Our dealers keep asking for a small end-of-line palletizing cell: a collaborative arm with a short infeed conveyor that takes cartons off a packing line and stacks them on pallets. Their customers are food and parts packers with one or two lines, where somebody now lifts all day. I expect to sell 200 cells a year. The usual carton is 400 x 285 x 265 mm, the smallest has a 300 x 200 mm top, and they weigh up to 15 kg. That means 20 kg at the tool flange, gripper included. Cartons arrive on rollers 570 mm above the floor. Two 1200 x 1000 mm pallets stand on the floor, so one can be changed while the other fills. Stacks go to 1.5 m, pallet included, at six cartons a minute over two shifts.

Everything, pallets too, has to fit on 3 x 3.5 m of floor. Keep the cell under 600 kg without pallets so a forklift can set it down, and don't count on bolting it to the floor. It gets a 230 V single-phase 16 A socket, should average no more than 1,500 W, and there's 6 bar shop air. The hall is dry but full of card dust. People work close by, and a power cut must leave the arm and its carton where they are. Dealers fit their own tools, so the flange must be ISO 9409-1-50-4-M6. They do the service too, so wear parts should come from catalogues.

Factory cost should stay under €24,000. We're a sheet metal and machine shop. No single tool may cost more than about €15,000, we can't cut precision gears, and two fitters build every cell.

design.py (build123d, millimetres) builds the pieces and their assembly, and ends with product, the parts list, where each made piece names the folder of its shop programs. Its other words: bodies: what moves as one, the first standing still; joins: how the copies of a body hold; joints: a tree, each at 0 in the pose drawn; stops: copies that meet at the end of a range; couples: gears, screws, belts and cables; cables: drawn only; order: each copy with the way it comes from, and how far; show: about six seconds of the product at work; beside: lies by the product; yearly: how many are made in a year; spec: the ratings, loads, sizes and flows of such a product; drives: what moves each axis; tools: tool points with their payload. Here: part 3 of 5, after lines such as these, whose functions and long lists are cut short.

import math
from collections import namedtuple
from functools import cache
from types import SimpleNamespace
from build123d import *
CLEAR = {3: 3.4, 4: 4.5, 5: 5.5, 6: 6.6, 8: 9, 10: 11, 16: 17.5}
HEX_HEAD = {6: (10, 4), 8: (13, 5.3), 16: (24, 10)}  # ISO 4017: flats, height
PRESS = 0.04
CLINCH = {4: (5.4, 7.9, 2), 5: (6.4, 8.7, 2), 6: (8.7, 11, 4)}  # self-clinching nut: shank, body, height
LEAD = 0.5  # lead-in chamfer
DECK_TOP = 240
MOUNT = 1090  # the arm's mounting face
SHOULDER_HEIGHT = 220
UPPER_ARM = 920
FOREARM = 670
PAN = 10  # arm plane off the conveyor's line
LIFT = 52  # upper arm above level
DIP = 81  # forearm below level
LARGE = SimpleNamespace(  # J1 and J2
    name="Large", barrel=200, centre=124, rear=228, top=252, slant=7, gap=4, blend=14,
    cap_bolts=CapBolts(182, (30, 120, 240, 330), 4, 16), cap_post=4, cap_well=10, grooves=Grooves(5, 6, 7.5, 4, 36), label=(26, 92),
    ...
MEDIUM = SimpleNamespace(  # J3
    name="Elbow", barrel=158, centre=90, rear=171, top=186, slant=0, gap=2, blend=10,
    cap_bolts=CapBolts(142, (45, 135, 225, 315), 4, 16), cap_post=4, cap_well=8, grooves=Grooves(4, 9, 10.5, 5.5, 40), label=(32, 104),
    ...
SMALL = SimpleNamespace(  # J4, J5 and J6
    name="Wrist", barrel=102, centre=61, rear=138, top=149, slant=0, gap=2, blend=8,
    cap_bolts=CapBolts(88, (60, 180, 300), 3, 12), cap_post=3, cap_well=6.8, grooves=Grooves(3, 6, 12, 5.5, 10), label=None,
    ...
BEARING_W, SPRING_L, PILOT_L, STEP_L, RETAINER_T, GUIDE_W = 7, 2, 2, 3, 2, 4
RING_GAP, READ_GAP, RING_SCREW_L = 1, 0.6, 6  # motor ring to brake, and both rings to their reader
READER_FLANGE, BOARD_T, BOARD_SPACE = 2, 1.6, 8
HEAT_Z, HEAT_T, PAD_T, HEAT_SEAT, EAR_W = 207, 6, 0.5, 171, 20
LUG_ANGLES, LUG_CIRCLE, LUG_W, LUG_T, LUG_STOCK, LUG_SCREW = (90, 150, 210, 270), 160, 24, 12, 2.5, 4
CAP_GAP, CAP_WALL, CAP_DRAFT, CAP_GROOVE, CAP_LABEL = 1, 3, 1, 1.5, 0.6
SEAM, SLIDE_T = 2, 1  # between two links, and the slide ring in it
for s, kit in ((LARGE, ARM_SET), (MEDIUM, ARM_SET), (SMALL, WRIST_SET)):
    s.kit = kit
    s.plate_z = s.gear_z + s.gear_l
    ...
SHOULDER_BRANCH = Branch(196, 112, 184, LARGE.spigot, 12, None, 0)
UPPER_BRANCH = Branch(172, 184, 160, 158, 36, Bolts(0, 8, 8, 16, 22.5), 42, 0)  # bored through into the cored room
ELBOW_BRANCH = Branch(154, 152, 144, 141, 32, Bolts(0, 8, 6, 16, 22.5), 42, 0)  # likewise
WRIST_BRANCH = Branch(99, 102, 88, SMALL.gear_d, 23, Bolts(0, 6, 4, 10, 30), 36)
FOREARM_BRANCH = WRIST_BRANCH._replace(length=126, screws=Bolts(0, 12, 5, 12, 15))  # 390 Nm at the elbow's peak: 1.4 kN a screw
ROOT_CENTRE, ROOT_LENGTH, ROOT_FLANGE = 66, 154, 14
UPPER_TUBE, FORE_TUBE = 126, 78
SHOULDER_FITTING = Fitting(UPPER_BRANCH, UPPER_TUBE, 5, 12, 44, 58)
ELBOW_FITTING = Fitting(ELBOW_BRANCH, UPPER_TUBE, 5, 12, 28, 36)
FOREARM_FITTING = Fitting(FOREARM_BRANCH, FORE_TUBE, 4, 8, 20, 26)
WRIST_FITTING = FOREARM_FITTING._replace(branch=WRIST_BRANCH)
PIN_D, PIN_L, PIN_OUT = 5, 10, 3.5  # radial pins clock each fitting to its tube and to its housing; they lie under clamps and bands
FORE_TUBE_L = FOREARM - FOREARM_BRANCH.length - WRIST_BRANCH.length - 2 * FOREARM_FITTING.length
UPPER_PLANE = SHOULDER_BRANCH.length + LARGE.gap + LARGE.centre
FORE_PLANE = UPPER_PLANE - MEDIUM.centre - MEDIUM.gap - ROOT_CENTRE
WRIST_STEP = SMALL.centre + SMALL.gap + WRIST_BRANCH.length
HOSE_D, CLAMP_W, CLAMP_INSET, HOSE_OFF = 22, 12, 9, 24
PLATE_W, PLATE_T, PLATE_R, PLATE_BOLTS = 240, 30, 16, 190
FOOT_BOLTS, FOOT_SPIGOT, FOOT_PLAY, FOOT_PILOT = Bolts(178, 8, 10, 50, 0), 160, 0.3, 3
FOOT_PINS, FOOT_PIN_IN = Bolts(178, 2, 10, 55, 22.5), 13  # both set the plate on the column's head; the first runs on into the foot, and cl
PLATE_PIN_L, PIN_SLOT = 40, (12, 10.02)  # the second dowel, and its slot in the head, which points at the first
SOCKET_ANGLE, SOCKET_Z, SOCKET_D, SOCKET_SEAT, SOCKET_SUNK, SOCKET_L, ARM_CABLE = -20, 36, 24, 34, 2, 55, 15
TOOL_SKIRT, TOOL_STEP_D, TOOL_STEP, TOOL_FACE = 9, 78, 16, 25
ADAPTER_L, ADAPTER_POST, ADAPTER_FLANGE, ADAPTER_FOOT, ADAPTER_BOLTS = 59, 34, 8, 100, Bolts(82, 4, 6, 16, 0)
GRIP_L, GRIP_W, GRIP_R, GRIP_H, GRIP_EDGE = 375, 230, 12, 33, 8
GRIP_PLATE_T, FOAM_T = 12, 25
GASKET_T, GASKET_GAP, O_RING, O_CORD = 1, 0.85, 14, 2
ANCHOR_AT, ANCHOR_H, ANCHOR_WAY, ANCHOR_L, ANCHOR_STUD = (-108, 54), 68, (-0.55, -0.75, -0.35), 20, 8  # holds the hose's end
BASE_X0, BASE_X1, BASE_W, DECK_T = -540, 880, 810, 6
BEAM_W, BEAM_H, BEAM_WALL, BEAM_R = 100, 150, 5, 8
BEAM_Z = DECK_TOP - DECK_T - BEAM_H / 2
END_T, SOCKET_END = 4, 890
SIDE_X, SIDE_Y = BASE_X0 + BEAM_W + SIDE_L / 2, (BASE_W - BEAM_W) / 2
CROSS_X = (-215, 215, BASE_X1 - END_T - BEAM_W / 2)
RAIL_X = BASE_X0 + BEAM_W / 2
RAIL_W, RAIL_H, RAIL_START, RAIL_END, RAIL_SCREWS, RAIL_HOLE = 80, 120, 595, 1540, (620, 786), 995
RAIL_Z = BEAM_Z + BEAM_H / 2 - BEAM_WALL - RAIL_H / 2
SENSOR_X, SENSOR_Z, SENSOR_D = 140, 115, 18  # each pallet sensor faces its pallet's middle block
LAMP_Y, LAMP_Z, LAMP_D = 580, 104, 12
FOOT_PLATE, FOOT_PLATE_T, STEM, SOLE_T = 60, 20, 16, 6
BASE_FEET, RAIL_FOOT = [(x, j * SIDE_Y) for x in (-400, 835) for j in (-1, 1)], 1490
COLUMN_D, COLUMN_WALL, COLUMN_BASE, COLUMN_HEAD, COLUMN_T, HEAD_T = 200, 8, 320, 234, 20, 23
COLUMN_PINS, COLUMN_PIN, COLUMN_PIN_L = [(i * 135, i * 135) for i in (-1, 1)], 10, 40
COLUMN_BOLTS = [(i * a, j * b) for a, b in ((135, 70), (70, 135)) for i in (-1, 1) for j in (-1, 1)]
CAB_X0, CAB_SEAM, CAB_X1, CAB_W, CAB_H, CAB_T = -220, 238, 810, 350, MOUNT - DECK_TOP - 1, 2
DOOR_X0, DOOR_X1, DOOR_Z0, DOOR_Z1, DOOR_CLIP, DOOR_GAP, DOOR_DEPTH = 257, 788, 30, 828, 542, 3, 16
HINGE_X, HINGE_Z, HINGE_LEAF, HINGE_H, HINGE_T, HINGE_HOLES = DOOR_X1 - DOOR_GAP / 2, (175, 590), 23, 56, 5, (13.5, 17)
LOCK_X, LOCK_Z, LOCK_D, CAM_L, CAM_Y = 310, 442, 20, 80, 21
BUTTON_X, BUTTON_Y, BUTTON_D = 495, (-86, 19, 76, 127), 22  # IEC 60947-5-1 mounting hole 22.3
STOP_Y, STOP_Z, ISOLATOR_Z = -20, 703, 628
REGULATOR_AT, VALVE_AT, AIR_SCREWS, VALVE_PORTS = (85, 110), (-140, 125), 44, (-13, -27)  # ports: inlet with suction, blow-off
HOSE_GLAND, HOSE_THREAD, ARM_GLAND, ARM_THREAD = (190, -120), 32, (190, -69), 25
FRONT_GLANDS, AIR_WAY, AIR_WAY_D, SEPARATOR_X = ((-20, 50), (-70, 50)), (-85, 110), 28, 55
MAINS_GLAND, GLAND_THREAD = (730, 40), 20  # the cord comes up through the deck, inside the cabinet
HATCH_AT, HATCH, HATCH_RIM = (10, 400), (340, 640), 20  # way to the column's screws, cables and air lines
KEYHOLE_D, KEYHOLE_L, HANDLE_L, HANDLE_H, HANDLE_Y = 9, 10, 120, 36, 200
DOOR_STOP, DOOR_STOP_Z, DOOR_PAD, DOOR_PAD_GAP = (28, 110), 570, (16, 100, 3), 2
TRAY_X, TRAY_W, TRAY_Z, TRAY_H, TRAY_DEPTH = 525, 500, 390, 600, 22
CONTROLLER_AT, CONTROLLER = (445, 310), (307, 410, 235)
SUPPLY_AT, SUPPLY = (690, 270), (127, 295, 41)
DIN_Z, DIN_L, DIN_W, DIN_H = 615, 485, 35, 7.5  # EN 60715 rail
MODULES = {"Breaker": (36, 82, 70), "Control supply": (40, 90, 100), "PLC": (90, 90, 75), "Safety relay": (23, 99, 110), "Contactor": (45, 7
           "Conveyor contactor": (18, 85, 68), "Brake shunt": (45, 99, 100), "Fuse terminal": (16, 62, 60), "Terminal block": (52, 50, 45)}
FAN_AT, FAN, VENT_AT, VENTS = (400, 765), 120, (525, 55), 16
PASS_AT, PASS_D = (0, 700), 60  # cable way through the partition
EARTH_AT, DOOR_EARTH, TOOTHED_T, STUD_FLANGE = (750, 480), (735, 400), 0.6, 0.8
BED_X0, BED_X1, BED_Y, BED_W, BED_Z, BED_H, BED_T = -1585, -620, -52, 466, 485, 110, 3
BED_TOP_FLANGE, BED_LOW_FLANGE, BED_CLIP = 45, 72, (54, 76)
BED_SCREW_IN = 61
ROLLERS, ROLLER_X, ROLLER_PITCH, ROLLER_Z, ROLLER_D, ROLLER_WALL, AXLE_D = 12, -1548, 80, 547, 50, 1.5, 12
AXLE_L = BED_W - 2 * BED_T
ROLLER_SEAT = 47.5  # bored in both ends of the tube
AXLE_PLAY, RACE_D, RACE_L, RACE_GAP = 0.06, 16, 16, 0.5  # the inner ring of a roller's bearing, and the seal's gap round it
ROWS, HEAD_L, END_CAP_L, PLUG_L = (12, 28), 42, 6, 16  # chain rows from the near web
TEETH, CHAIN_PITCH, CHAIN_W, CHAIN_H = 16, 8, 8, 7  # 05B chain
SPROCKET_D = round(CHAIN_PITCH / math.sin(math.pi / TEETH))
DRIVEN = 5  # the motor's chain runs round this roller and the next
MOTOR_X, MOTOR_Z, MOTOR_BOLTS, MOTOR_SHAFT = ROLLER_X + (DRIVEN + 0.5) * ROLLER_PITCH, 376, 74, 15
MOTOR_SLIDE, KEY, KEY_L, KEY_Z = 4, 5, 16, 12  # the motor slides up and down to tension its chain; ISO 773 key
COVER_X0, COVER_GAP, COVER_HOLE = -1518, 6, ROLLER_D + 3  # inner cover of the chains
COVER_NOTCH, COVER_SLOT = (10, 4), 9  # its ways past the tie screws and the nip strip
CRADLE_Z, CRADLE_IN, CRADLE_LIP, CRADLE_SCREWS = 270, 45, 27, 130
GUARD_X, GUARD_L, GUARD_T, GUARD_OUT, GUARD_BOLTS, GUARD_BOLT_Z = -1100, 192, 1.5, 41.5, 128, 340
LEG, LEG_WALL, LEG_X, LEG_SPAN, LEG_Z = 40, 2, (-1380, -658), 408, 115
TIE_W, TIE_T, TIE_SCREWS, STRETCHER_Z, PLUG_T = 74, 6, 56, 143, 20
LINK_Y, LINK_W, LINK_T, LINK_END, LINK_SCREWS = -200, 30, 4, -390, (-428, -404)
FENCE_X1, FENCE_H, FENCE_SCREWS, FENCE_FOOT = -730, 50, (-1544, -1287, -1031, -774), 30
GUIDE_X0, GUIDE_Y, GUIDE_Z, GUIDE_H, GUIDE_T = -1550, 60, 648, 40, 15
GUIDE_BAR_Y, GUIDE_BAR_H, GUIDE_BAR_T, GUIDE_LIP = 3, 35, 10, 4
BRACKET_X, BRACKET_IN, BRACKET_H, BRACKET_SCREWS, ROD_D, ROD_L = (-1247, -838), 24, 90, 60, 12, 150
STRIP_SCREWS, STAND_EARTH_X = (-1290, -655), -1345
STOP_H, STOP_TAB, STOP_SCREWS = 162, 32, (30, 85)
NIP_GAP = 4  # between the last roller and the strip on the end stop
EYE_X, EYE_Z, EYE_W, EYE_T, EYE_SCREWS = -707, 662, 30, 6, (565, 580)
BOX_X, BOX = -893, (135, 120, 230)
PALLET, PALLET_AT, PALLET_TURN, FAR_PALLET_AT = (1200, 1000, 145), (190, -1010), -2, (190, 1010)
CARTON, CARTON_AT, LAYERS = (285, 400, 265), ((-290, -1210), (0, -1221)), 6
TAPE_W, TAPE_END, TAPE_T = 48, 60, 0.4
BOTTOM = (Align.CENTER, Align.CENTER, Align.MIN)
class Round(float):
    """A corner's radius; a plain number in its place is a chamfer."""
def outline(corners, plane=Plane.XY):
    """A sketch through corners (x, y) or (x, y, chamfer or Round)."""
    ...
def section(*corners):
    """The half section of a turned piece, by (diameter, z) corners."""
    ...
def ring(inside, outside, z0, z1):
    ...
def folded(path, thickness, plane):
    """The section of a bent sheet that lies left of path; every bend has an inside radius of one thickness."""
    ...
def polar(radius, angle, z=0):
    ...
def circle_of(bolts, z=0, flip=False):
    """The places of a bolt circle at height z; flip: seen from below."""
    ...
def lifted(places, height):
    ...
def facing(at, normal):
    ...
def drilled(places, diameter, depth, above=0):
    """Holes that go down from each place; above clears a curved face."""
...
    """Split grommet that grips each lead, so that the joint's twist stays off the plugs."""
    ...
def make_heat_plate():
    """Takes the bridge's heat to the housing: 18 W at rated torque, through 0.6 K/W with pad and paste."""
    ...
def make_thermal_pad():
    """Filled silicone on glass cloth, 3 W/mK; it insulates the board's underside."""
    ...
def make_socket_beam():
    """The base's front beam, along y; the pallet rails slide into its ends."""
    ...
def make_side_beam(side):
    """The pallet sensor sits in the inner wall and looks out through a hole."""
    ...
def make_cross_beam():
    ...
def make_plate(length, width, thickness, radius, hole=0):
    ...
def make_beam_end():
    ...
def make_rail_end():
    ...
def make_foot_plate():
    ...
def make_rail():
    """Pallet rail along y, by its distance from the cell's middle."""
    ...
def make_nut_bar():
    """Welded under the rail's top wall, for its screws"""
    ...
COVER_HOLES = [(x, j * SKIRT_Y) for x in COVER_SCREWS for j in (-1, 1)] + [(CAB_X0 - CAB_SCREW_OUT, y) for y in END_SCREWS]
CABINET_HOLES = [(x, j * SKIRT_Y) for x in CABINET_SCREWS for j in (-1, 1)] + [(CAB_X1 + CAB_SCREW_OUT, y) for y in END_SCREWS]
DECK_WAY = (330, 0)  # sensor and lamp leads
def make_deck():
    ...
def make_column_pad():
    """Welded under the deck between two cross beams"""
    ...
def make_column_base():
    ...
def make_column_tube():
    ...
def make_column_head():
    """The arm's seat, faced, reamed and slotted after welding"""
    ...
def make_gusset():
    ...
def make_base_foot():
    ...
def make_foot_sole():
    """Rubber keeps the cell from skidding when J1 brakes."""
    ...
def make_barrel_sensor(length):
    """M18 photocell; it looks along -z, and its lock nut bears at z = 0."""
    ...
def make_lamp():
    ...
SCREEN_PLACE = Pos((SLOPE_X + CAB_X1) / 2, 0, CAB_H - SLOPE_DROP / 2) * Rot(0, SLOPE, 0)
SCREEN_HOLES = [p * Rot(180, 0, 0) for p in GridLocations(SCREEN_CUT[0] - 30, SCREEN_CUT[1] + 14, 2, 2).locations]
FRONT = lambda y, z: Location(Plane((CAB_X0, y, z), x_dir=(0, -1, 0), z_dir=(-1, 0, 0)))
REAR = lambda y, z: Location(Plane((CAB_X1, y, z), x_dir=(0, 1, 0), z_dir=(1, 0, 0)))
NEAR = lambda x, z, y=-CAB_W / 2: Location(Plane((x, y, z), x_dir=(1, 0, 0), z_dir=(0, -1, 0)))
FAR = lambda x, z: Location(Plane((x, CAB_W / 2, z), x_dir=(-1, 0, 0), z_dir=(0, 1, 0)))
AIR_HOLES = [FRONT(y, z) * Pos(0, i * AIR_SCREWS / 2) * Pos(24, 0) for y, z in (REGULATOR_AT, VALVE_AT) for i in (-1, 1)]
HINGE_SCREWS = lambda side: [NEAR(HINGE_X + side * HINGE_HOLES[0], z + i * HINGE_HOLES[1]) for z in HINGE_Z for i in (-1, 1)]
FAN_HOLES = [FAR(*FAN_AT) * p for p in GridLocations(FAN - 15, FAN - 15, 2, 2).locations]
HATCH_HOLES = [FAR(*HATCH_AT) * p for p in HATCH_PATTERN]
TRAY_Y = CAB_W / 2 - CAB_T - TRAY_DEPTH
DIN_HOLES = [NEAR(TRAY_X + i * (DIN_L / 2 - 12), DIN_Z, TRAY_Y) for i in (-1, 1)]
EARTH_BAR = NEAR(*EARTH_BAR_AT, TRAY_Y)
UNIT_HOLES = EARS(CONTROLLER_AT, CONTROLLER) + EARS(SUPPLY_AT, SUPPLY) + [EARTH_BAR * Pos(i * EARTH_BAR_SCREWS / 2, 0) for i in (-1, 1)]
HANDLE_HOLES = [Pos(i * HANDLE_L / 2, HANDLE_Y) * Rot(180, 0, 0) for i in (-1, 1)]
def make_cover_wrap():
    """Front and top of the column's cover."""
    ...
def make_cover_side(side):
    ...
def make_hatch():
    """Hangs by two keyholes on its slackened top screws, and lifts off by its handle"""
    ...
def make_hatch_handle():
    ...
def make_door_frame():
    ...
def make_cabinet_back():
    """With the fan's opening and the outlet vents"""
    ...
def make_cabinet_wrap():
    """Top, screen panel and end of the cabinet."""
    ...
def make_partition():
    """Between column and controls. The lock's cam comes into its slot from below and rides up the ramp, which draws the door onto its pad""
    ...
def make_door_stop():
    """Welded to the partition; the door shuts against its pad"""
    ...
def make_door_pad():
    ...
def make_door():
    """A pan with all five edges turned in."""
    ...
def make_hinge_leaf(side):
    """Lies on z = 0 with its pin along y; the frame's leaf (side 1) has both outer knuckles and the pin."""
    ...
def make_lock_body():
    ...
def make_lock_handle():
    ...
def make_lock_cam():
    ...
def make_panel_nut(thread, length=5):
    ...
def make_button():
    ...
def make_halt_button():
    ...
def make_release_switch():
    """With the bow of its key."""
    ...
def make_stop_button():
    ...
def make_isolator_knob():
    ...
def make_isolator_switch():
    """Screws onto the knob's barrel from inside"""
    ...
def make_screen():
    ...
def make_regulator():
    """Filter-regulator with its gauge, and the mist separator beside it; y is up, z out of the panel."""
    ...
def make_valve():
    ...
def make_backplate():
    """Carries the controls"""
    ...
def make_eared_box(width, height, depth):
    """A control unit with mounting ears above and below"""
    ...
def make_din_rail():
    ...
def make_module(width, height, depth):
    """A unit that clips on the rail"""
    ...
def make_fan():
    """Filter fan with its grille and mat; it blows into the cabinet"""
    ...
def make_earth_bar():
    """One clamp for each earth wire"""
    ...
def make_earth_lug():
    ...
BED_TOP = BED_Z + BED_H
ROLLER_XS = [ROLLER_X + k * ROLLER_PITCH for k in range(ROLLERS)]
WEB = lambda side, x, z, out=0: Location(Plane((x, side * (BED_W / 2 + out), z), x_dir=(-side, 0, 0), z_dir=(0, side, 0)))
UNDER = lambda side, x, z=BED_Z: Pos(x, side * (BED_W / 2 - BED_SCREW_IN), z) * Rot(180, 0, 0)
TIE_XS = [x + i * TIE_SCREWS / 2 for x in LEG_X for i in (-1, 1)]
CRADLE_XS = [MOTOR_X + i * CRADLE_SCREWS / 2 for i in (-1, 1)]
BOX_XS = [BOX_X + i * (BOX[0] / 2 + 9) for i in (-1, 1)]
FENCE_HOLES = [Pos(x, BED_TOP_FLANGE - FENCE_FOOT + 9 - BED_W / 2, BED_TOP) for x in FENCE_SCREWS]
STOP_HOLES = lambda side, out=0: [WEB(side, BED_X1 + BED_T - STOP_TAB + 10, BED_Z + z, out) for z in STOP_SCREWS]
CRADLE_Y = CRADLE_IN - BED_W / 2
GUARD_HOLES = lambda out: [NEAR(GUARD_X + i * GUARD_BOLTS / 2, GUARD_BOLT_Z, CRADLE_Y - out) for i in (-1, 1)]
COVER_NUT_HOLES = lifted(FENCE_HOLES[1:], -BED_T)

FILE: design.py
def make_chain_cover():
    """Shuts the near channel from inside; with three fence screws out, it slides along the rollers and bares the chains"""
    web, top, low, bend = -BED_W / 2, BED_TOP - BED_T, BED_Z + BED_T + COVER_GAP, 2 * GUARD_T
    y, x = web + BED_TOP_FLANGE, COVER_X0 + bend + 1
    with BuildPart() as cover:
        extrude(folded([(y, low), (y, top), (web + 8, top)], GUARD_T, Plane.YZ.offset(x)), BED_X1 - x, dir=(1, 0, 0))
        extrude(folded([(x, y), (COVER_X0, y), (COVER_X0, web + 5)], GUARD_T, Plane.XY.offset(low)), top - bend - 1 - low, dir=(0, 0, 1))
        drilled([facing((at, y, ROLLER_Z), (0, 1, 0)) for at in ROLLER_XS[1:]], COVER_HOLE, GUARD_T)
        with BuildSketch(Plane.XZ.offset(-y)):
            with Locations(*[(at, low) for at in TIE_XS]):
                Rectangle(*COVER_NOTCH, align=(Align.CENTER, Align.MIN))
            with Locations((ROLLER_XS[-1], ROLLER_Z - BED_T / 2)):
                Rectangle(ROLLER_PITCH, COVER_SLOT, align=(Align.MIN, Align.CENTER))
        extrude(amount=GUARD_T, mode=Mode.SUBTRACT)
        drilled(COVER_NUT_HOLES, CLINCH[6][0], GUARD_T)
    return cover.part


def make_roller_tube():
    length, bore, seat = AXLE_L - HEAD_L - END_CAP_L, ROLLER_D - 2 * ROLLER_WALL, PLUG_L + 2
    with BuildPart() as tube:
        revolve(section((ROLLER_SEAT, 0), (ROLLER_D, 0), (ROLLER_D, length), (ROLLER_SEAT, length), (ROLLER_SEAT, length - seat), (bore, length - seat - 1), (bore, seat + 1), (ROLLER_SEAT, seat)), Axis.Z)
    return tube.part


def make_axle():
    with BuildPart() as axle:
        Cylinder(AXLE_D / 2, AXLE_L, align=BOTTOM)
        tapped([Pos(0, 0, AXLE_L), Rot(180, 0, 0)], 8, 15)
    return axle.part


def add_teeth(z):
    """One row of sprocket teeth, between the shoulders that the chain's plates lie on."""
    root, tip = (SPROCKET_D - CHAIN_H) / 2, SPROCKET_D / 2 + 2
    corners = [tuple(polar(r, 360 / TEETH * (k + part)))[:2] for k in range(TEETH) for r, part in ((root + 0.5, -0.3), (tip, -0.07), (tip, 0.07), (root + 0.5, 0.3))]
    extrude(outline(corners, Plane.XY.offset(z)), 1.3, both=True)


def make_roller_head(rows):
    """Bought end of a roller, with its ball bearing and a sprocket for each row"""
    hub, plug, bore = SPROCKET_D - CHAIN_H, ROLLER_SEAT + 2 * PRESS, AXLE_D + AXLE_PLAY
    with BuildPart() as head:
        revolve(section((0, 0.3), (RACE_D, 0.3), (RACE_D, 3), (hub, 3), (hub, HEAD_L - 3), (ROLLER_D, HEAD_L - 3), (ROLLER_D, HEAD_L), (plug, HEAD_L), (plug, HEAD_L + PLUG_L, 1), (0, HEAD_L + PLUG_L)), Axis.Z)
        for z in rows:
            add_teeth(z)
        Hole(bore / 2)
    return head.part


def make_roller_cap():
    """Bought end of a roller: the plastic body, which holds the outer ring of its ball bearing and doesn't touch the axle."""
    plug, bore = ROLLER_SEAT + 2 * PRESS, RACE_D + 2 * RACE_GAP
    with BuildPart() as cap:
        revolve(section((bore, -PLUG_L), (plug, -PLUG_L, 1), (plug, 0), (ROLLER_D, 0), (ROLLER_D, 3, 1), (bore, 3)), Axis.Z)
    return cap.part


def make_cap_race():
    """The steel inner ring of that bearing; it stands still on the axle, and its long end spaces the roller from the channel"""
    bore, end = AXLE_D + AXLE_PLAY, END_CAP_L - 0.3
    with BuildPart() as race:
        revolve(section((bore, end - RACE_L, LEAD), (RACE_D, end - RACE_L), (RACE_D, end), (bore, end, LEAD)), Axis.Z)
    return race.part


KEY_FLOOR = MOTOR_SHAFT / 2 - 3
SET_SCREW = Pos(KEY_FLOOR + KEY + 6, 0, 8.5) * Rot(0, 90, 0)


def make_motor_sprocket():
    with BuildPart() as wheel:
        revolve(ring(MOTOR_SHAFT, SPROCKET_D - CHAIN_H, -6, 13), Axis.Z)
        add_teeth(0)
        Hole(MOTOR_SHAFT / 2 + 0.01)
        block(0, MOTOR_SHAFT / 2 + 2.3, -KEY / 2 - 0.015, KEY / 2 + 0.015, -6, 13, Mode.SUBTRACT)
        drilled([SET_SCREW], 4, 7, above=2)
    return wheel.part


def make_key():
    with BuildPart() as key:
        with BuildSketch(Plane.YZ.offset(KEY_FLOOR)):
            with Locations((0, KEY_Z + KEY_L / 2)):
                SlotOverall(KEY_L, KEY, rotation=90)
        extrude(amount=KEY)
    return key.part


def make_chain(centres):
    def loop(diameter):
        with BuildSketch() as sketch:
            if len(centres) == 2:
                SlotCenterPoint((Vector(centres[0]) + Vector(centres[1])) / 2, centres[1], diameter)
            else:
                Polygon(*centres, align=None)
                offset(amount=diameter / 2)
        return sketch.sketch
    with BuildPart() as chain:
        extrude(loop(SPROCKET_D + CHAIN_H), CHAIN_W / 2, both=True)
        extrude(loop(SPROCKET_D - CHAIN_H), CHAIN_W / 2, both=True, mode=Mode.SUBTRACT)
        extrude(loop(SPROCKET_D + 5), 1.6, both=True, mode=Mode.SUBTRACT)
    return chain.part


def make_gearmotor():
    """Its face bears at z = 0, the finned motor lies behind."""
    with BuildPart() as motor:
        extrude(rounded(94, 94, 8), -70)
        with BuildSketch(Plane.XY.offset(-70)):
            Circle(52)
            with PolarLocations(54, 24):
                Rectangle(12, 4)
        extrude(amount=-130)
        revolve(section((0, -260), (122, -260, 8), (122, -200), (0, -200)), Axis.Z)
        block(50, 88, -35, 35, -170, -95)
        drilled([Pos(0, 0)], MOTOR_SHAFT + 0.1, 30)
        drilled(GridLocations(MOTOR_BOLTS, MOTOR_BOLTS, 2, 2).locations, 6, 14)
    return motor.part


def make_motor_shaft():
    with BuildPart() as shaft:
        revolve(section((0, -29.9), (MOTOR_SHAFT, -29.9), (MOTOR_SHAFT, 30, LEAD), (0, 30)), Axis.Z)
        add(make_key(), mode=Mode.SUBTRACT)
    return shaft.part


def make_cradle():
    """Hangs under the bed and carries the gearmotor."""
    y = -CRADLE_Y
    path = [(CRADLE_LIP - y, BED_Z), (-y, BED_Z), (-y, CRADLE_Z), (y, CRADLE_Z), (y, BED_Z), (y - CRADLE_LIP, BED_Z)]
    with BuildPart() as cradle:
        extrude(folded(path, BED_T, Plane.YZ.offset(GUARD_X)), GUARD_L / 2, both=True)
        drilled([UNDER(side, x, BED_Z - BED_T) for x in CRADLE_XS for side in (-1, 1)], CLEAR[6], BED_T)
        with BuildSketch(Plane(NEAR(MOTOR_X, MOTOR_Z, CRADLE_Y))):
            Circle(MOTOR_SHAFT)
            with GridLocations(MOTOR_BOLTS, MOTOR_BOLTS, 2, 2):
                SlotCenterToCenter(2 * MOTOR_SLIDE, CLEAR[6], rotation=90)
        extrude(amount=-BED_T, mode=Mode.SUBTRACT)
        drilled(GUARD_HOLES(0), CLINCH[6][0], BED_T)
    return cradle.part


def make_guard():
    """Shuts in the drive chain from the front, the sides and below."""
    x0, x1, face = GUARD_X - GUARD_L / 2, GUARD_X + GUARD_L / 2, CRADLE_Y - GUARD_OUT
    relief = 2 * GUARD_T + 1
    with BuildPart() as guard:
        extrude(folded([(x0, CRADLE_Y), (x0, face), (x1, face), (x1, CRADLE_Y)], GUARD_T, Plane.XY.offset(CRADLE_Z + relief)), BED_Z - CRADLE_Z - relief - 1, dir=(0, 0, 1))
        extrude(folded([(face, CRADLE_Z + relief), (face, CRADLE_Z), (CRADLE_Y, CRADLE_Z)], GUARD_T, Plane.YZ.offset(GUARD_X)), GUARD_L / 2 - relief, both=True)
        drilled(GUARD_HOLES(GUARD_OUT), CLEAR[6], GUARD_T)
    return guard.part


def make_stand_tube(length):
    with BuildPart() as tube:
        extrude(box_section(LEG, LEG, LEG_WALL, 2 * LEG_WALL, Plane.XY), length)
    return tube.part


def make_leg():
    return make_stand_tube(BED_Z - TIE_T - LEG_Z - PLUG_T)


def make_long_stretcher():
    return make_stand_tube(LEG_X[1] - LEG_X[0] - LEG)


def make_cross_stretcher():
    return make_stand_tube(LEG_SPAN - LEG)


def make_leg_plug():
    return make_plate(LEG, LEG, PLUG_T, 2 * LEG_WALL, STEM)


def make_bed_tie():
    """Joins two legs under the bed."""
    with BuildPart() as tie:
        extrude(rounded(TIE_W, BED_W - 2 * BED_T, 4), -TIE_T)
        drilled([UNDER(side, i * TIE_SCREWS / 2, -TIE_T) for i in (-1, 1) for side in (-1, 1)], CLEAR[6], TIE_T)
    return tie.part


def make_link_bar():
    """Ties the conveyor to the deck."""
    x0 = LEG_X[1] - LEG / 2
    with BuildPart() as bar:
        extrude(rounded(LINK_END - x0, LINK_W, 3, at=[((x0 + LINK_END) / 2, 0)]), LINK_T)
        drilled([Pos(x, 0, LINK_T) for x in LINK_SCREWS], CLEAR[6], LINK_T)
    return bar.part


def make_conveyor_foot():
    with BuildPart() as foot:
        revolve(section((0, 0), (96, 0), (96, 10, 3), (44, 24), (44, 30), (STEM, 32), (STEM, 160), (0, 160)), Axis.Z)
        extrude(hexagon(20, 50), 12)
        with GridLocations(66, 0, 2, 1):
            Cylinder(10, 24, align=BOTTOM)  # bosses for floor screws
    return foot.part


def make_fence():
    """The fixed guide on the near side."""
    y = BED_TOP_FLANGE - BED_W / 2
    with BuildPart() as fence:
        extrude(folded([(y - FENCE_FOOT, BED_TOP), (y, BED_TOP), (y, BED_TOP + FENCE_H)], CAB_T, Plane.YZ.offset(BED_X0)), FENCE_X1 - BED_X0, dir=(1, 0, 0))
        extrude(outline([(BED_X0, BED_TOP), (FENCE_X1, BED_TOP), (FENCE_X1, BED_TOP + FENCE_H, Round(4)), (BED_X0, BED_TOP + FENCE_H, Round(14))], Plane.XZ), BED_W, both=True, mode=Mode.INTERSECT)
        drilled([Pos(0, 0, CAB_T) * p for p in FENCE_HOLES], CLEAR[6], CAB_T)
    return fence.part


def make_end_stop():
    x, y = BED_X1 + 2 * BED_T, BED_W / 2 + BED_T
    with BuildPart() as stop:
        extrude(folded([(x - BED_T - STOP_TAB, -y), (x, -y), (x, y), (x - BED_T - STOP_TAB, y)], BED_T, Plane.XY.offset(BED_Z)), STOP_H, dir=(0, 0, 1))
        for side in (-1, 1):
            block(x - 2 * STOP_TAB, x, side * (y - 24), side * y, BED_TOP, BED_Z + STOP_H, Mode.SUBTRACT)
            drilled(STOP_HOLES(side, BED_T), CLEAR[6], BED_T)
    return stop.part


def make_nip_strip():
    """Welded to the end stop; it fills the gap into which the last roller turns"""
    with BuildPart() as strip:
        block(ROLLER_XS[-1] + ROLLER_D / 2 + NIP_GAP, BED_X1 + BED_T, BED_TOP_FLANGE + 2 - BED_W / 2, BED_W / 2 - 2 * BED_T, ROLLER_Z - BED_T, ROLLER_Z)
    return strip.part


def make_eye_bracket():
    """Holds the photocell at the pick point."""
    low, high = EYE_SCREWS[0] - 10, EYE_Z + 21
    with BuildPart() as bracket:
        extrude(rounded(EYE_W, high - low, 4, at=[(0, (low + high) / 2 - EYE_Z)]), EYE_T)
        drilled([Pos(0, z - EYE_Z, EYE_T) for z in EYE_SCREWS], CLEAR[6], EYE_T)
        Hole(SENSOR_D / 2)
    return bracket.part


def make_guide():
    """The green wear strip, along x from its infeed end; its two lips clip round the bar."""
    length = BED_X1 - GUIDE_X0
    with BuildPart() as guide:
        block(0, length, 0, GUIDE_T, -GUIDE_H / 2, GUIDE_H / 2)
        block(0, length, GUIDE_BAR_Y, GUIDE_BAR_Y + GUIDE_BAR_T, -GUIDE_BAR_H / 2, GUIDE_BAR_H / 2, Mode.SUBTRACT)
        block(0, length, GUIDE_BAR_Y, GUIDE_T, GUIDE_LIP - GUIDE_BAR_H / 2, GUIDE_BAR_H / 2 - GUIDE_LIP, Mode.SUBTRACT)
        countersunk([NEAR(x - GUIDE_X0, 0, 0.2) for x in STRIP_SCREWS], 4, GUIDE_BAR_Y)
    return guide.part


def make_guide_bar():
    with BuildPart() as bar:
        block(0, BED_X1 - GUIDE_X0, 0, GUIDE_BAR_T, -GUIDE_BAR_H / 2, GUIDE_BAR_H / 2)
        countersunk([NEAR(x - GUIDE_X0, 0, 0.3) for x in BRACKET_X], 6, GUIDE_BAR_T)
        drilled([NEAR(x - GUIDE_X0, 0, 0) for x in STRIP_SCREWS], 4, GUIDE_BAR_T)
    return bar.part


def make_guide_rod():
    with BuildPart() as rod:
        revolve(section((0, 0), (ROD_D, 0, LEAD), (ROD_D, ROD_L, LEAD), (0, ROD_L)), Axis.Z)
        tapped([Rot(180, 0, 0)], 6, 14)
    return rod.part


def make_guide_bracket():
    with BuildPart() as bracket:
        extrude(rounded(BRACKET_SCREWS + 18, 34, 5), 6)
        extrude(rounded(36, 34, 5), BRACKET_H)
        drilled([facing((0, 17, GUIDE_Z - BED_TOP), (0, 1, 0))], ROD_D + 0.1, 34)
        drilled([Pos(0, 0, BRACKET_H)], 8, BRACKET_H + BED_TOP - GUIDE_Z)
        drilled([Pos(i * BRACKET_SCREWS / 2, 0, 6) for i in (-1, 1)], CLEAR[6], 6)
    return bracket.part


def make_knob():
    """Star knob; the tip of its M8 stud is at z = 0."""
    with BuildPart() as knob:
        revolve(section((0, 0), (8, 0, 1), (8, 37), (20, 37), (20, 52), (48, 55), (48, 68, 3), (0, 68)), Axis.Z)
        with PolarLocations(28, 7):
            Hole(7)
    return knob.part


def make_speed_box():
    """The conveyor's speed controller in its stainless box; it hangs by two ears at z = 0."""
    length, width, height = BOX
    with BuildPart() as unit:
        block(-length / 2, length / 2, -11, width - 11, -height, 0)
        block(-length / 2 - 18, length / 2 + 18, -11, 11, -BED_T, 0)
        block(-length / 2 + 6, -length / 2 + 66, -11.6, -11, 20 - height, 135 - height)
        drilled([Pos(x - BOX_X, 0) for x in BOX_XS], CLEAR[6], BED_T)
    return unit.part

# ================================================================ what the cell works on
def make_pallet():
    length, width, height = PALLET
    with BuildPart() as pallet:
        extrude(rounded(length, width, 30), height)
        extrude(rounded(320, 90, 10, Plane.XZ, [(i * 245, 65) for i in (-1, 1)]), width, both=True, mode=Mode.SUBTRACT)
        extrude(rounded(270, 90, 10, Plane.YZ, [(i * 205, 65) for i in (-1, 1)]), length, both=True, mode=Mode.SUBTRACT)
        top = Plane.XY.offset(height)
        extrude(rounded(290, 40, 6, top, [(i * 225, y) for i in (-1, 1) for y in (-365, -42, 42, 365)]), -40, mode=Mode.SUBTRACT)
        extrude(rounded(40, 240, 6, top, [(x, j * 205) for x in (-425, -45, 45, 425) for j in (-1, 1)]), -40, mode=Mode.SUBTRACT)
        extrude(rounded(34, 18, 2, Plane.XZ.offset(width / 2), [(i * 245 + (k - 3) * 42, 126) for i in (-1, 1) for k in range(7)]), -25, mode=Mode.SUBTRACT)
        extrude(rounded(34, 18, 2, Plane.YZ.offset(length / 2), [(i * 205 + (k - 2.5) * 42, 126) for i in (-1, 1) for k in range(6)]), -25, mode=Mode.SUBTRACT)
        with BuildSketch(top):
            with GridLocations(850, 770, 2, 2):
                Circle(20)
                Circle(16, mode=Mode.SUBTRACT)
        extrude(amount=-3, mode=Mode.SUBTRACT)  # round the anti-slip plugs
    return pallet.part


def make_carton():
    length, width, height = CARTON
    with BuildPart() as carton:
        Box(length, width, height, align=BOTTOM)
        fillet(carton.edges(), 3)
        block(-1, 1, -width, width, height - 2, height, Mode.SUBTRACT)
        block(-TAPE_W / 2, TAPE_W / 2, -width, width, height - TAPE_T, height, Mode.SUBTRACT)  # the tape is pressed into the flaps and down both ends
        for j in (-1, 1):
            block(-TAPE_W / 2, TAPE_W / 2, j * (width / 2 - TAPE_T), j * width, height - TAPE_END, height, Mode.SUBTRACT)
    return carton.part


# ================================================================ where everything stands
UP, REACH, SIDE = Vector(0, 0, 1), polar(1, 180 - PAN), polar(1, 270 - PAN)
UPPER_WAY = REACH * math.cos(math.radians(LIFT)) + UP * math.sin(math.radians(LIFT))
FORE_WAY = REACH * math.cos(math.radians(DIP)) - UP * math.sin(math.radians(DIP))
SHOULDER = UP * (MOUNT + SHOULDER_HEIGHT)
ELBOW = SHOULDER + UPPER_WAY * UPPER_ARM + SIDE * UPPER_PLANE
WRIST = ELBOW + FORE_WAY * FOREARM + SIDE * (FORE_PLANE - UPPER_PLANE)
HAND = WRIST + (SIDE + REACH) * WRIST_STEP
SIZES = [LARGE, LARGE, MEDIUM, SMALL, SMALL, SMALL]


def joint_frame(s, centre, back, branch):
    return Location(Plane(centre - back * s.centre, x_dir=branch, z_dir=back))


# Each joint has two frames on one origin and axis: its housing's and its output's.
HOUSING = [joint_frame(LARGE, SHOULDER, UP, SIDE), joint_frame(LARGE, SHOULDER + SIDE * UPPER_PLANE, SIDE, UPPER_WAY), joint_frame(MEDIUM, ELBOW, SIDE, -UPPER_WAY),
           joint_frame(SMALL, WRIST, -SIDE, -FORE_WAY), joint_frame(SMALL, WRIST + SIDE * WRIST_STEP, -REACH, -SIDE), joint_frame(SMALL, HAND, UP, -REACH)]
OUTPUT = [Pos(HOUSING[0].position), HOUSING[0] * branch_frame(LARGE.centre, SHOULDER_BRANCH.length + LARGE.gap), joint_frame(MEDIUM, ELBOW, SIDE, FORE_WAY),
          *[HOUSING[k] * branch_frame(SMALL.centre, WRIST_BRANCH.length + SMALL.gap) for k in (4, 5)], Pos(HOUSING[5].position)]
ROOT = OUTPUT[2] * Pos(0, 0, -MEDIUM.gap) * Rot(180, 0, 0)
ROOT_CAP = ROOT * Pos(0, 0, ROOT_LENGTH - MEDIUM.rear)
UPPER_END, ELBOW_END = HOUSING[1] * branch_frame(LARGE.centre, UPPER_BRANCH.length), HOUSING[2] * branch_frame(MEDIUM.centre, ELBOW_BRANCH.length)
SMALL_ENDS = [ROOT * branch_frame(ROOT_CENTRE, FOREARM_BRANCH.length), *[h * branch_frame(SMALL.centre, WRIST_BRANCH.length) for h in HOUSING[3:]]]
FOOT = Pos(0, 0, MOUNT + PLATE_T) * Rot(0, 0, SOCKET_ANGLE)
PLATE_PINS = circle_of(FOOT_PINS, MOUNT + PLATE_T + FOOT_PIN_IN - FOOT_PINS.length)
ADAPTER = OUTPUT[5] * Pos(0, 0, -TOOL_FACE)
GRIPPER = ADAPTER * Pos(0, 0, -ADAPTER_L)
GRIP_PLATE = GRIPPER * Pos(0, 0, -GRIP_H - GASKET_GAP - GRIP_PLATE_T)
DECK, BED = Pos(0, 0, DECK_TOP), Pos(0, BED_Y, 0)
HALF_TURN = Rot(0, 0, 180)


def clamp_frames(start, way, length, ends):
    """The two hose clamps of a tube; x points to the hose."""
    return [Location(Plane(start + way * at, x_dir=way.cross(SIDE), z_dir=way)) for at in (ends[0] + CLAMP_INSET, length - ends[1] - CLAMP_INSET)]


UPPER_CLAMPS = clamp_frames(UPPER_END.position, UPPER_WAY, UPPER_ARM - UPPER_BRANCH.length - ELBOW_BRANCH.length, (SHOULDER_FITTING.length, ELBOW_FITTING.length))
FORE_CLAMPS = clamp_frames(SMALL_ENDS[0].position, FORE_WAY, FORE_TUBE_L + 2 * FOREARM_FITTING.length, [FOREARM_FITTING.length] * 2)
FEET = [*BASE_FEET, (RAIL_X, -RAIL_FOOT), (RAIL_X, RAIL_FOOT)]
FOOT_PLATE_Z = [BEAM_Z - BEAM_H / 2 - FOOT_PLATE_T] * 4 + [RAIL_Z - RAIL_H / 2 - FOOT_PLATE_T] * 2
RAILS = [Pos(RAIL_X, 0, RAIL_Z), Pos(RAIL_X, 0, RAIL_Z) * HALF_TURN]
LEGS = [(x, BED_Y + j * LEG_SPAN / 2) for x in LEG_X for j in (-1, 1)]
ROLLER_AT = [BED * Pos(x, -AXLE_L / 2, ROLLER_Z) * Rot(-90, 0, 0) for x in ROLLER_XS]
LOOPS = [k for k in range(1, ROLLERS - 1) if k != DRIVEN]  # the first roller stands outside the cover and runs free
MOTOR = BED * NEAR(MOTOR_X, MOTOR_Z, CRADLE_Y + BED_T)
DRIVE_ROW = ROWS[DRIVEN % 2] - AXLE_L / 2
HINGES = [DECK * NEAR(HINGE_X, z) for z in HINGE_Z]
LOCK = DECK * NEAR(LOCK_X, LOCK_Z)
DIN = DECK * NEAR(TRAY_X, DIN_Z, TRAY_Y)
DIN_ROW = ["Breaker", "Control supply", "PLC", "Safety relay", *["Contactor"] * 2, *["Conveyor contactor"] * 2, "Brake shunt", "Fuse terminal", "Terminal block"]
DIN_X = [22 - DIN_L / 2 + sum(MODULES[n][0] + 1 for n in DIN_ROW[:k]) + MODULES[name][0] / 2 for k, name in enumerate(DIN_ROW)]
CONTROLLER_PLACE, SUPPLY_PLACE = DECK * NEAR(*CONTROLLER_AT, TRAY_Y), DECK * NEAR(*SUPPLY_AT, TRAY_Y)
BUTTONS = [DECK * Pos(BUTTON_X, y, CAB_H) for y in BUTTON_Y]
STOP_BUTTON, ISOLATOR = DECK * REAR(STOP_Y, STOP_Z), DECK * REAR(STOP_Y, ISOLATOR_Z)
GLANDS, MAINS_ENTRY = [DECK * FRONT(*p) for p in FRONT_GLANDS], DECK * Pos(*MAINS_GLAND)
HOSE_EXIT, ARM_EXIT = DECK * Pos(*HOSE_GLAND, CAB_H), DECK * Pos(*ARM_GLAND, CAB_H)
BEHIND = Pos(0, 0, -CAB_T) * Rot(180, 0, 0)
SKIRT_SEATS = [DECK * Pos(*p, CAB_T) for p in COVER_HOLES + CABINET_HOLES]
EARTH_STUDS = [DECK * NEAR(*EARTH_AT, TRAY_Y), DECK * NEAR(*DOOR_EARTH) * BEHIND, Pos(STAND_EARTH_X, LEGS[1][1], STRETCHER_Z + LEG / 2) * Rot(0, 0, 90)]
EARTH_SEATS = lifted(EARTH_STUDS, STUD_FLANGE)
DOOR_STOP_PLACE = DECK * NEAR(CAB_SEAM + 1 + CAB_T + DOOR_STOP[0] / 2, DOOR_STOP_Z, DOOR_DEPTH + DOOR_PAD_GAP + CAB_T - CAB_W / 2)
HATCH_PLACE = DECK * FAR(*HATCH_AT)
PALLET_SENSORS = [facing((SENSOR_X, j * (SIDE_Y - BEAM_W / 2), SENSOR_Z), (0, -j, 0)) for j in (-1, 1)]
LAMPS = [facing((BASE_X0, j * LAMP_Y, LAMP_Z), (-1, 0, 0)) for j in (-1, 1)]
EYE = BED * WEB(-1, EYE_X, EYE_Z)
BRACKETS = [BED * Pos(x, BED_W / 2 - BRACKET_IN, BED_TOP) for x in BRACKET_X]
SPEED_BOX = BED * Pos(BOX_X, BED_SCREW_IN - BED_W / 2, BED_Z)
PALLET_PLACES = [Pos(*PALLET_AT) * Rot(0, 0, PALLET_TURN), Pos(*FAR_PALLET_AT)]
ANCHOR = GRIPPER * Pos(*ANCHOR_AT)
SOCKETS = list(zip([UPPER_END, ELBOW_END, *SMALL_ENDS], [UPPER_BRANCH, ELBOW_BRANCH, FOREARM_BRANCH, *[WRIST_BRANCH] * 3]))
SOCKET_PINS = [end * p for end, branch in SOCKETS for p in socket_pin(branch, branch.socket + 2 * PIN_OUT)]
TUBE_PINS = [end * p for (end, _), f in zip(SOCKETS, (SHOULDER_FITTING, ELBOW_FITTING, FOREARM_FITTING, WRIST_FITTING)) for p in tube_pins(tube_seat(f) + 2 * PIN_OUT, f.length + CLAMP_INSET)]


def placed(piece, frames, spots=(Pos(),)):
    """A copy at each spot of each frame."""
    return [frame * spot * piece for frame in frames for spot in spots]


def at_z(*heights):
    return [Pos(0, 0, z) for z in heights]


def motor_ring_screw(s):
    return ring_screw(flat_at(s) + RING_SCREW_L, s.ring_z + s.kit.ring_l / 2)


def output_ring_screw(s):
    return ring_screw(s.kit.guide / 2 + RING_SCREW_L, s.tube_end - s.kit.ring_l / 2)


if __name__ == "__main__":
    assembly = Compound(children=[
        Pos(RAIL_X, 0, BEAM_Z) * make_socket_beam(),  # Socket beam-1
        Pos(SIDE_X, -SIDE_Y, BEAM_Z) * make_side_beam(-1),  # Near beam-1
        Pos(SIDE_X, SIDE_Y, BEAM_Z) * make_side_beam(1),  # Far beam-1
        *placed(make_cross_beam(), [Pos(x, 0, BEAM_Z) for x in CROSS_X]),  # Cross beam
        *placed(make_beam_end(), [Pos(BASE_X1 - END_T, j * SIDE_Y, BEAM_Z) * Rot(0, 90, 90) for j in (-1, 1)]),  # Beam end
        DECK * make_deck(),  # Deck-1
        Pos(0, 0, DECK_TOP - DECK_T) * make_column_pad(),  # Column pad-1
        *placed(make_rail(), RAILS),  # Rail
        *placed(make_rail_end(), RAILS, [Pos(0, END_T - RAIL_END) * Rot(90, 0, 0)]),  # Rail end
        *placed(make_nut_bar(), RAILS, [Pos(0, -RAIL_START, RAIL_H / 2 - BEAM_WALL)]),  # Nut bar
        *placed(make_button_screw(10, 20), [Pos(RAIL_X, j * y, DECK_TOP - DECK_T) for j in (-1, 1) for y in RAIL_SCREWS]),  # Rail screw
        *placed(make_foot_plate(), [Pos(*p, z) for p, z in zip(FEET, FOOT_PLATE_Z)]),  # Foot plate
        *placed(make_base_foot(), [Pos(*p) for p in FEET]),  # Base foot
        *placed(make_foot_sole(), [Pos(*p) for p in FEET]),  # Foot sole
        *placed(make_nut(STEM, HEX_HEAD[STEM][0], 8), [Pos(*p, z - 8) for p, z in zip(FEET + LEGS, FOOT_PLATE_Z + [LEG_Z] * 4)]),  # Lock nut
        *placed(make_barrel_sensor(12), PALLET_SENSORS),  # Pallet sensor
        *placed(make_lamp(), LAMPS),  # Pallet lamp
        DECK * Pos(*DECK_WAY, -DECK_T) * make_grommet(30, DECK_T, 24),  # Deck grommet-1
        DECK * make_column_base(),  # Column base-1
        DECK * Pos(0, 0, COLUMN_T) * make_column_tube(),  # Column tube-1
        Pos(0, 0, MOUNT - HEAD_T) * make_column_head(),  # Column head-1
        *placed(make_gusset(), [DECK * Pos(0, 0, COLUMN_T)], PolarLocations(COLUMN_D / 2, 4).locations),  # Gusset
        *placed(make_cap_screw(16, 45), [DECK], [Pos(*p, COLUMN_T) for p in COLUMN_BOLTS]),  # Column screw
        *placed(make_dowel(COLUMN_PIN, COLUMN_PIN_L), [DECK], [Pos(*p, COLUMN_T - COLUMN_PIN_L) for p in COLUMN_PINS]),  # Column dowel
        DECK * make_cover_wrap(),  # Cover wrap-1
        DECK * make_cover_side(-1),  # Near cover side-1
        DECK * make_cover_side(1),  # Far cover side-1
        DECK * make_cabinet_wrap(),  # Cabinet wrap-1
        DECK * make_door_frame(),  # Door frame-1
        DECK * make_cabinet_back(),  # Cabinet back-1
        DECK * make_backplate(),  # Backplate-1
        DECK * make_door(),  # Door-1
        DECK * Pos(CAB_SEAM + 1, 0) * make_partition(),  # Partition-1
        DOOR_STOP_PLACE * make_door_stop(),  # Door stop-1
        DOOR_STOP_PLACE * Pos((DOOR_STOP[0] - DOOR_PAD[0]) / 2, 0, CAB_T) * make_door_pad(),  # Door pad-1
        HATCH_PLACE * make_hatch(),  # Hatch-1
        HATCH_PLACE * Pos(0, HANDLE_Y, CAB_T) * make_hatch_handle(),  # Hatch handle-1
        *placed(make_button_screw(5, 10), [HATCH_PLACE], HANDLE_HOLES),  # Handle screw
        *placed(make_button_screw(4, 8), [DECK], lifted(HATCH_HOLES, CAB_T)),  # Hatch screw
        DECK * facing((CAB_SEAM + 1, *PASS_AT), (1, 0, 0)) * make_grommet(PASS_D, CAB_T, PASS_D - 6),  # Partition grommet-1
        *placed(make_button_screw(5, 8), lifted(SKIRT_SEATS, TOOTHED_T)),  # Cabinet screw
        *placed(make_hinge_leaf(1), HINGES),  # Frame leaf
        *placed(make_hinge_leaf(-1), HINGES),  # Door leaf
        *placed(make_sunk_screw(4, 10), [DECK], lifted(HINGE_SCREWS(1) + HINGE_SCREWS(-1), HINGE_T - 0.1)),  # Hinge screw
        LOCK * make_lock_body(),  # Lock body-1
        LOCK * make_lock_handle(),  # Lock handle-1
        LOCK * make_lock_cam(),  # Lock cam-1
        LOCK * Pos(0, 0, -CAM_Y - 3) * Rot(180, 0, 0) * make_button_screw(5, 10),  # Cam screw-1
        *placed(make_panel_nut(LOCK_D), [LOCK, *GLANDS], [BEHIND]),  # Gland nut
        DECK * SCREEN_PLACE * make_screen(),  # Touch screen-1
        *placed(make_button_screw(3, 6), [DECK * SCREEN_PLACE], lifted(SCREEN_HOLES, CAB_T)),  # Screen screw
        *placed(make_button(), BUTTONS[::3]),  # Button
        BUTTONS[1] * make_halt_button(),  # Halt button-1
        BUTTONS[2] * make_release_switch(),  # Release switch-1
        STOP_BUTTON * make_stop_button(),  # Stop button-1
        *placed(make_panel_nut(BUTTON_D), [*BUTTONS, STOP_BUTTON], [BEHIND]),  # Button nut
        ISOLATOR * make_isolator_knob(),  # Isolator knob-1
        ISOLATOR * Pos(0, 0, -CAB_T) * make_isolator_switch(),  # Isolator switch-1
        *placed(make_gland(GLAND_THREAD, 13), [*GLANDS, MAINS_ENTRY]),  # Gland
        HOSE_EXIT * make_gland(HOSE_THREAD, HOSE_D + 0.2),  # Hose gland-1
        HOSE_EXIT * BEHIND * make_panel_nut(HOSE_THREAD),  # Hose gland nut-1
        ARM_EXIT * make_gland(ARM_THREAD, ARM_CABLE + 0.2),  # Arm gland-1
        ARM_EXIT * BEHIND * make_panel_nut(ARM_THREAD),  # Arm gland nut-1
        DECK * FRONT(*AIR_WAY) * Pos(0, 0, -CAB_T) * make_grommet(AIR_WAY_D, CAB_T, AIR_WAY_D - 3),  # Air grommet-1
        DECK * FRONT(*REGULATOR_AT) * make_regulator(),  # Filter regulator-1
        DECK * FRONT(*VALVE_AT) * make_valve(),  # Air valve-1
        *placed(make_cap_screw(4, 8), [DECK], lifted(AIR_HOLES, 2)),  # Air unit screw
        DECK * FAR(*FAN_AT) * make_fan(),  # Fan-1
        *placed(make_cap_screw(4, 30), [DECK], lifted(FAN_HOLES, 25)),  # Fan screw
        CONTROLLER_PLACE * make_eared_box(*CONTROLLER),  # Robot controller-1
        SUPPLY_PLACE * make_eared_box(*SUPPLY),  # Drive supply-1
        DIN * make_din_rail(),  # DIN rail-1
        DIN * Pos(DIN_X[0], 0) * make_module(*MODULES["Breaker"]),  # Breaker-1
        DIN * Pos(DIN_X[1], 0) * make_module(*MODULES["Control supply"]),  # Control supply-1
        DIN * Pos(DIN_X[2], 0) * make_module(*MODULES["PLC"]),  # PLC-1
        DIN * Pos(DIN_X[3], 0) * make_module(*MODULES["Safety relay"]),  # Safety relay-1
        *placed(make_module(*MODULES["Contactor"]), [DIN], [Pos(x, 0) for x in DIN_X[4:6]]),  # Contactor
        *placed(make_module(*MODULES["Conveyor contactor"]), [DIN], [Pos(x, 0) for x in DIN_X[6:8]]),  # Conveyor contactor
        DIN * Pos(DIN_X[8], 0) * make_module(*MODULES["Brake shunt"]),  # Brake shunt-1
        DIN * Pos(DIN_X[9], 0) * make_module(*MODULES["Fuse terminal"]),  # Fuse terminal-1
        DIN * Pos(DIN_X[10], 0) * make_module(*MODULES["Terminal block"]),  # Terminal block-1
        DECK * EARTH_BAR * make_earth_bar(),  # Earth bar-1
        *placed(make_weld_stud(), EARTH_STUDS),  # Earth stud
        *placed(make_ring(5.3, 10, TOOTHED_T), EARTH_SEATS + SKIRT_SEATS),  # Toothed washer
        *placed(make_earth_lug(), lifted(EARTH_SEATS, TOOTHED_T)),  # Earth lug
        *placed(make_nut(5, 8, 4.7), lifted(EARTH_SEATS, TOOTHED_T + 1)),  # Earth nut
        *placed(make_button_screw(5, 8), [DECK], lifted(UNIT_HOLES, 2) + lifted(DIN_HOLES, 1)),  # Backplate screw
        *placed(make_clinch_nut(5), [DECK * p for p in UNIT_HOLES + DIN_HOLES], [BEHIND]),  # Backplate nut
        *placed(make_clinch_nut(4), [DECK * p for p in AIR_HOLES + FAN_HOLES + HINGE_SCREWS(1) + HINGE_SCREWS(-1) + HATCH_HOLES], [BEHIND]),  # Clinch nut
        Pos(0, 0, MOUNT) * make_arm_plate(),  # Arm plate-1
        *placed(make_cap_screw(16, 50), at_z(MOUNT + PLATE_T), GridLocations(PLATE_BOLTS, PLATE_BOLTS, 2, 2).locations),  # Arm screw
        FOOT * make_foot(),  # Foot-1
        *placed(make_sunk_screw(FOOT_BOLTS.size, FOOT_BOLTS.length), at_z(MOUNT), circle_of(FOOT_BOLTS, 0.5, flip=True)),  # Foot screw
        PLATE_PINS[0] * make_dowel(FOOT_PINS.size, FOOT_PINS.length),  # Foot dowel-1
        PLATE_PINS[1] * make_dowel(FOOT_PINS.size, PLATE_PIN_L),  # Arm plate dowel-1
        FOOT * SOCKET_PLACE * make_base_socket(),  # Base socket-1
        HOUSING[0] * make_shoulder_housing(),  # Shoulder housing-1
        HOUSING[1] * make_upper_arm_housing(),  # Upper arm housing-1
        HOUSING[2] * make_elbow_housing(),  # Elbow housing-1
        ROOT * make_forearm_housing(),  # Forearm housing-1
        *placed(make_wrist_housing(), HOUSING[3:]),  # Wrist housing
        UPPER_END * make_fitting(SHOULDER_FITTING),  # Shoulder fitting-1
        ELBOW_END * make_fitting(ELBOW_FITTING),  # Elbow fitting-1
        SMALL_ENDS[0] * make_fitting(FOREARM_FITTING),  # Forearm fitting-1
        SMALL_ENDS[1] * make_fitting(WRIST_FITTING),  # Wrist fitting-1
        UPPER_END * Pos(0, 0, SHOULDER_FITTING.length) * make_upper_arm_tube(),  # Upper arm tube-1
        SMALL_ENDS[0] * Pos(0, 0, FOREARM_FITTING.length) * make_forearm_tube(),  # Forearm tube-1
        *placed(make_dowel(PIN_D, PIN_L), TUBE_PINS, at_z(-PIN_L)),  # Tube pin
        *placed(make_dowel(PIN_D, PIN_L), SOCKET_PINS, at_z(-PIN_L)),  # Socket pin
        *placed(make_sunk_screw(UPPER_BRANCH.screws.size, UPPER_BRANCH.screws.length), [UPPER_END], socket_screws(UPPER_BRANCH, UPPER_BRANCH.d - 1)),  # Large radial screw
        *placed(make_band(UPPER_BRANCH), [UPPER_END], at_z(-UPPER_BRANCH.band)),  # Large band
        *placed(make_sunk_screw(ELBOW_BRANCH.screws.size, ELBOW_BRANCH.screws.length), [ELBOW_END], socket_screws(ELBOW_BRANCH, ELBOW_BRANCH.d - 1)),  # Elbow radial screw
        *placed(make_band(ELBOW_BRANCH), [ELBOW_END], at_z(-ELBOW_BRANCH.band)),  # Elbow band
        *placed(make_sunk_screw(FOREARM_BRANCH.screws.size, FOREARM_BRANCH.screws.length), SMALL_ENDS[:1], socket_screws(FOREARM_BRANCH, FOREARM_BRANCH.d - 1)),  # Forearm radial screw
        *placed(make_sunk_screw(WRIST_BRANCH.screws.size, WRIST_BRANCH.screws.length), SMALL_ENDS[1:], socket_screws(WRIST_BRANCH, WRIST_BRANCH.d - 1)),  # Wrist radial screw
        *placed(make_band(WRIST_BRANCH), SMALL_ENDS, at_z(-WRIST_BRANCH.band)),  # Wrist band
        *placed(make_clamp_band(UPPER_TUBE), UPPER_CLAMPS),  # Upper clamp band
        *placed(make_hose_holder(UPPER_TUBE), UPPER_CLAMPS),  # Upper hose holder
        *placed(make_clamp_band(FORE_TUBE), FORE_CLAMPS),  # Forearm clamp band
        *placed(make_hose_holder(FORE_TUBE), FORE_CLAMPS),  # Forearm hose holder
        *placed(make_cap(LARGE), HOUSING[:2]),  # Large cap
        *placed(make_cap_gasket(LARGE), HOUSING[:2], [Location(rear_plane(LARGE))]),  # Large cap gasket
        *placed(make_cap_screw(LARGE.cap_bolts.size, LARGE.cap_bolts.length), HOUSING[:2], cap_seats(LARGE, CAP_GAP + LARGE.cap_post)),  # Large cap screw
        *placed(make_seam_seal(LARGE), OUTPUT[:2], at_z(-SEAM)),  # Large seam seal
        *placed(make_slide_ring(LARGE), OUTPUT[:2], at_z(-SLIDE_T)),  # Large slide ring
        *placed(make_output_flange(LARGE), OUTPUT[:2]),  # Large output flange
        *placed(make_dowel(LARGE.dowel, 14), OUTPUT[:2], [Pos(-LARGE.out.circle / 2, 0, -LARGE.gap - 8)]),  # Large output dowel
        *placed(make_cable_tube(LARGE), OUTPUT[:2]),  # Large cable tube
        *placed(make_shaft_seal(LARGE.kit), OUTPUT[:2], at_z(LARGE.wave_z)),  # Large shaft seal
        *placed(make_flexspline(LARGE), OUTPUT[:2]),  # Large flexspline
        *placed(make_cap_screw(LARGE.out.size, LARGE.out.length), OUTPUT[:2], circle_of(LARGE.out, LARGE.gear_z + LARGE.ring_l)),  # Large output screw
        *placed(make_inner_ring(LARGE.kit.guide, LARGE.kit.guide_ring, GUIDE_W), OUTPUT[:2], at_z(LARGE.guide_z)),  # Large tube inner ring
        *placed(make_outer_ring(LARGE.kit.guide_ring, LARGE.kit.guide_d, GUIDE_W), HOUSING[:2], at_z(LARGE.guide_z)),  # Large tube outer ring
        *placed(make_output_ring(LARGE.kit), OUTPUT[:2], at_z(LARGE.guide_z + GUIDE_W)),  # Large output ring
        *placed(make_set_screw(LARGE.kit.ring_screw, RING_SCREW_L), OUTPUT[:2], [output_ring_screw(LARGE)]),  # Large output ring screw
        *placed(make_circular_spline(LARGE), HOUSING[:2]),  # Large circular spline
        *placed(make_wave_generator(LARGE), HOUSING[:2]),  # Large wave generator
        *placed(make_bearing_plate(LARGE), HOUSING[:2]),  # Large bearing plate

        *placed(make_retainer(LARGE.kit), HOUSING[:2], at_z(LARGE.front_z + BEARING_W)),  # Large retainer
        *placed(make_sunk_screw(LARGE.kit.retainer.size, LARGE.kit.retainer.length), HOUSING[:2], circle_of(LARGE.kit.retainer, LARGE.front_z + BEARING_W + RETAINER_T)),  # Large retainer screw
        *placed(make_motor_case(LARGE), HOUSING[:2]),  # Large motor case
        *placed(make_lead_grommet(LARGE), HOUSING[:2], [p * Rot(180, 0, 0) for p in lead_holes(LARGE)]),  # Large lead grommet
        *placed(make_stator(LARGE), HOUSING[:2]),  # Large stator
        *placed(make_rotor(LARGE), HOUSING[:2]),  # Large rotor
        *placed(make_rotor_shaft(LARGE), HOUSING[:2]),  # Large rotor shaft
        *placed(make_dowel(LARGE.dowel, 14), HOUSING[:2], [Pos(polar(LARGE.mount.circle / 2, LARGE.dowel_angle, LARGE.web_z - 8))]),  # Large plate dowel
        *placed(make_cap_screw(LARGE.spline.size, LARGE.spline.length), HOUSING[:2], circle_of(LARGE.spline, LARGE.case_z + LARGE.case_flange)),  # Large spline screw
        *placed(make_cap_screw(LARGE.mount.size, LARGE.mount.length), HOUSING[:2], circle_of(LARGE.mount, LARGE.web_z + LARGE.web)),  # Large mount screw
        *placed(make_inner_ring(LARGE.kit.shaft, LARGE.kit.bearing_ring, BEARING_W), HOUSING[:2], at_z(LARGE.front_z, LARGE.wall_z)),  # Large inner ring
        *placed(make_outer_ring(LARGE.kit.bearing_ring, LARGE.kit.bearing_d, BEARING_W), HOUSING[:2], at_z(LARGE.front_z, LARGE.wall_z)),  # Large outer ring
        *placed(make_wave_spring(LARGE.kit), HOUSING[:2], at_z(LARGE.wall_z + BEARING_W)),  # Large wave spring
        *placed(make_brake(LARGE.kit), HOUSING[:2], at_z(LARGE.brake_z)),  # Large brake
        *placed(make_brake_disc(LARGE), HOUSING[:2], at_z(LARGE.brake_z)),  # Large brake disc
        *placed(make_cap_screw(LARGE.kit.brake_bolts.size, LARGE.kit.brake_bolts.length), HOUSING[:2], circle_of(LARGE.kit.brake_bolts, LARGE.reader_z - LARGE.kit.brake_bolts.size - 1)),  # Large brake screw
        *placed(make_encoder_reader(LARGE.kit), HOUSING[:2], at_z(LARGE.reader_z)),  # Large encoder reader
        *placed(make_motor_ring(LARGE), HOUSING[:2], at_z(LARGE.ring_z)),  # Large motor ring
        *placed(make_set_screw(LARGE.kit.ring_screw, RING_SCREW_L), HOUSING[:2], [motor_ring_screw(LARGE)]),  # Large motor ring screw
        *placed(make_standoff(3, 4.75, LARGE.kit.post_l, 8, 6), HOUSING[:2], circle_of(LARGE.kit.posts, LARGE.reader_z + READER_FLANGE)),  # Large lower standoff
        *placed(make_logic_board(LARGE.kit), HOUSING[:2], at_z(LARGE.logic_z)),  # Large logic board
        *placed(make_button_screw(3, 6), HOUSING[:2], circle_of(LARGE.kit.posts, LARGE.logic_z + BOARD_T)),  # Large logic screw
        *placed(make_heat_plate(), HOUSING[:2], at_z(HEAT_Z)),  # Large heat plate
        *placed(make_cap_screw(LUG_SCREW, 16), HOUSING[:2], lugs(HEAT_Z + HEAT_T)),  # Large lug screw
        *placed(make_thermal_pad(), HOUSING[:2], at_z(HEAT_Z + HEAT_T)),  # Large thermal pad
        *placed(make_power_board(LARGE), HOUSING[:2], at_z(LARGE.power_z)),  # Large power board
        *placed(make_button_screw(3, 6), HOUSING[:2], lifted(power_screws(LARGE), LARGE.power_z + BOARD_T)),  # Large board screw
        *placed(make_harness_grommet(LARGE), HOUSING[:2], at_z(LARGE.power_z)),  # Large grommet
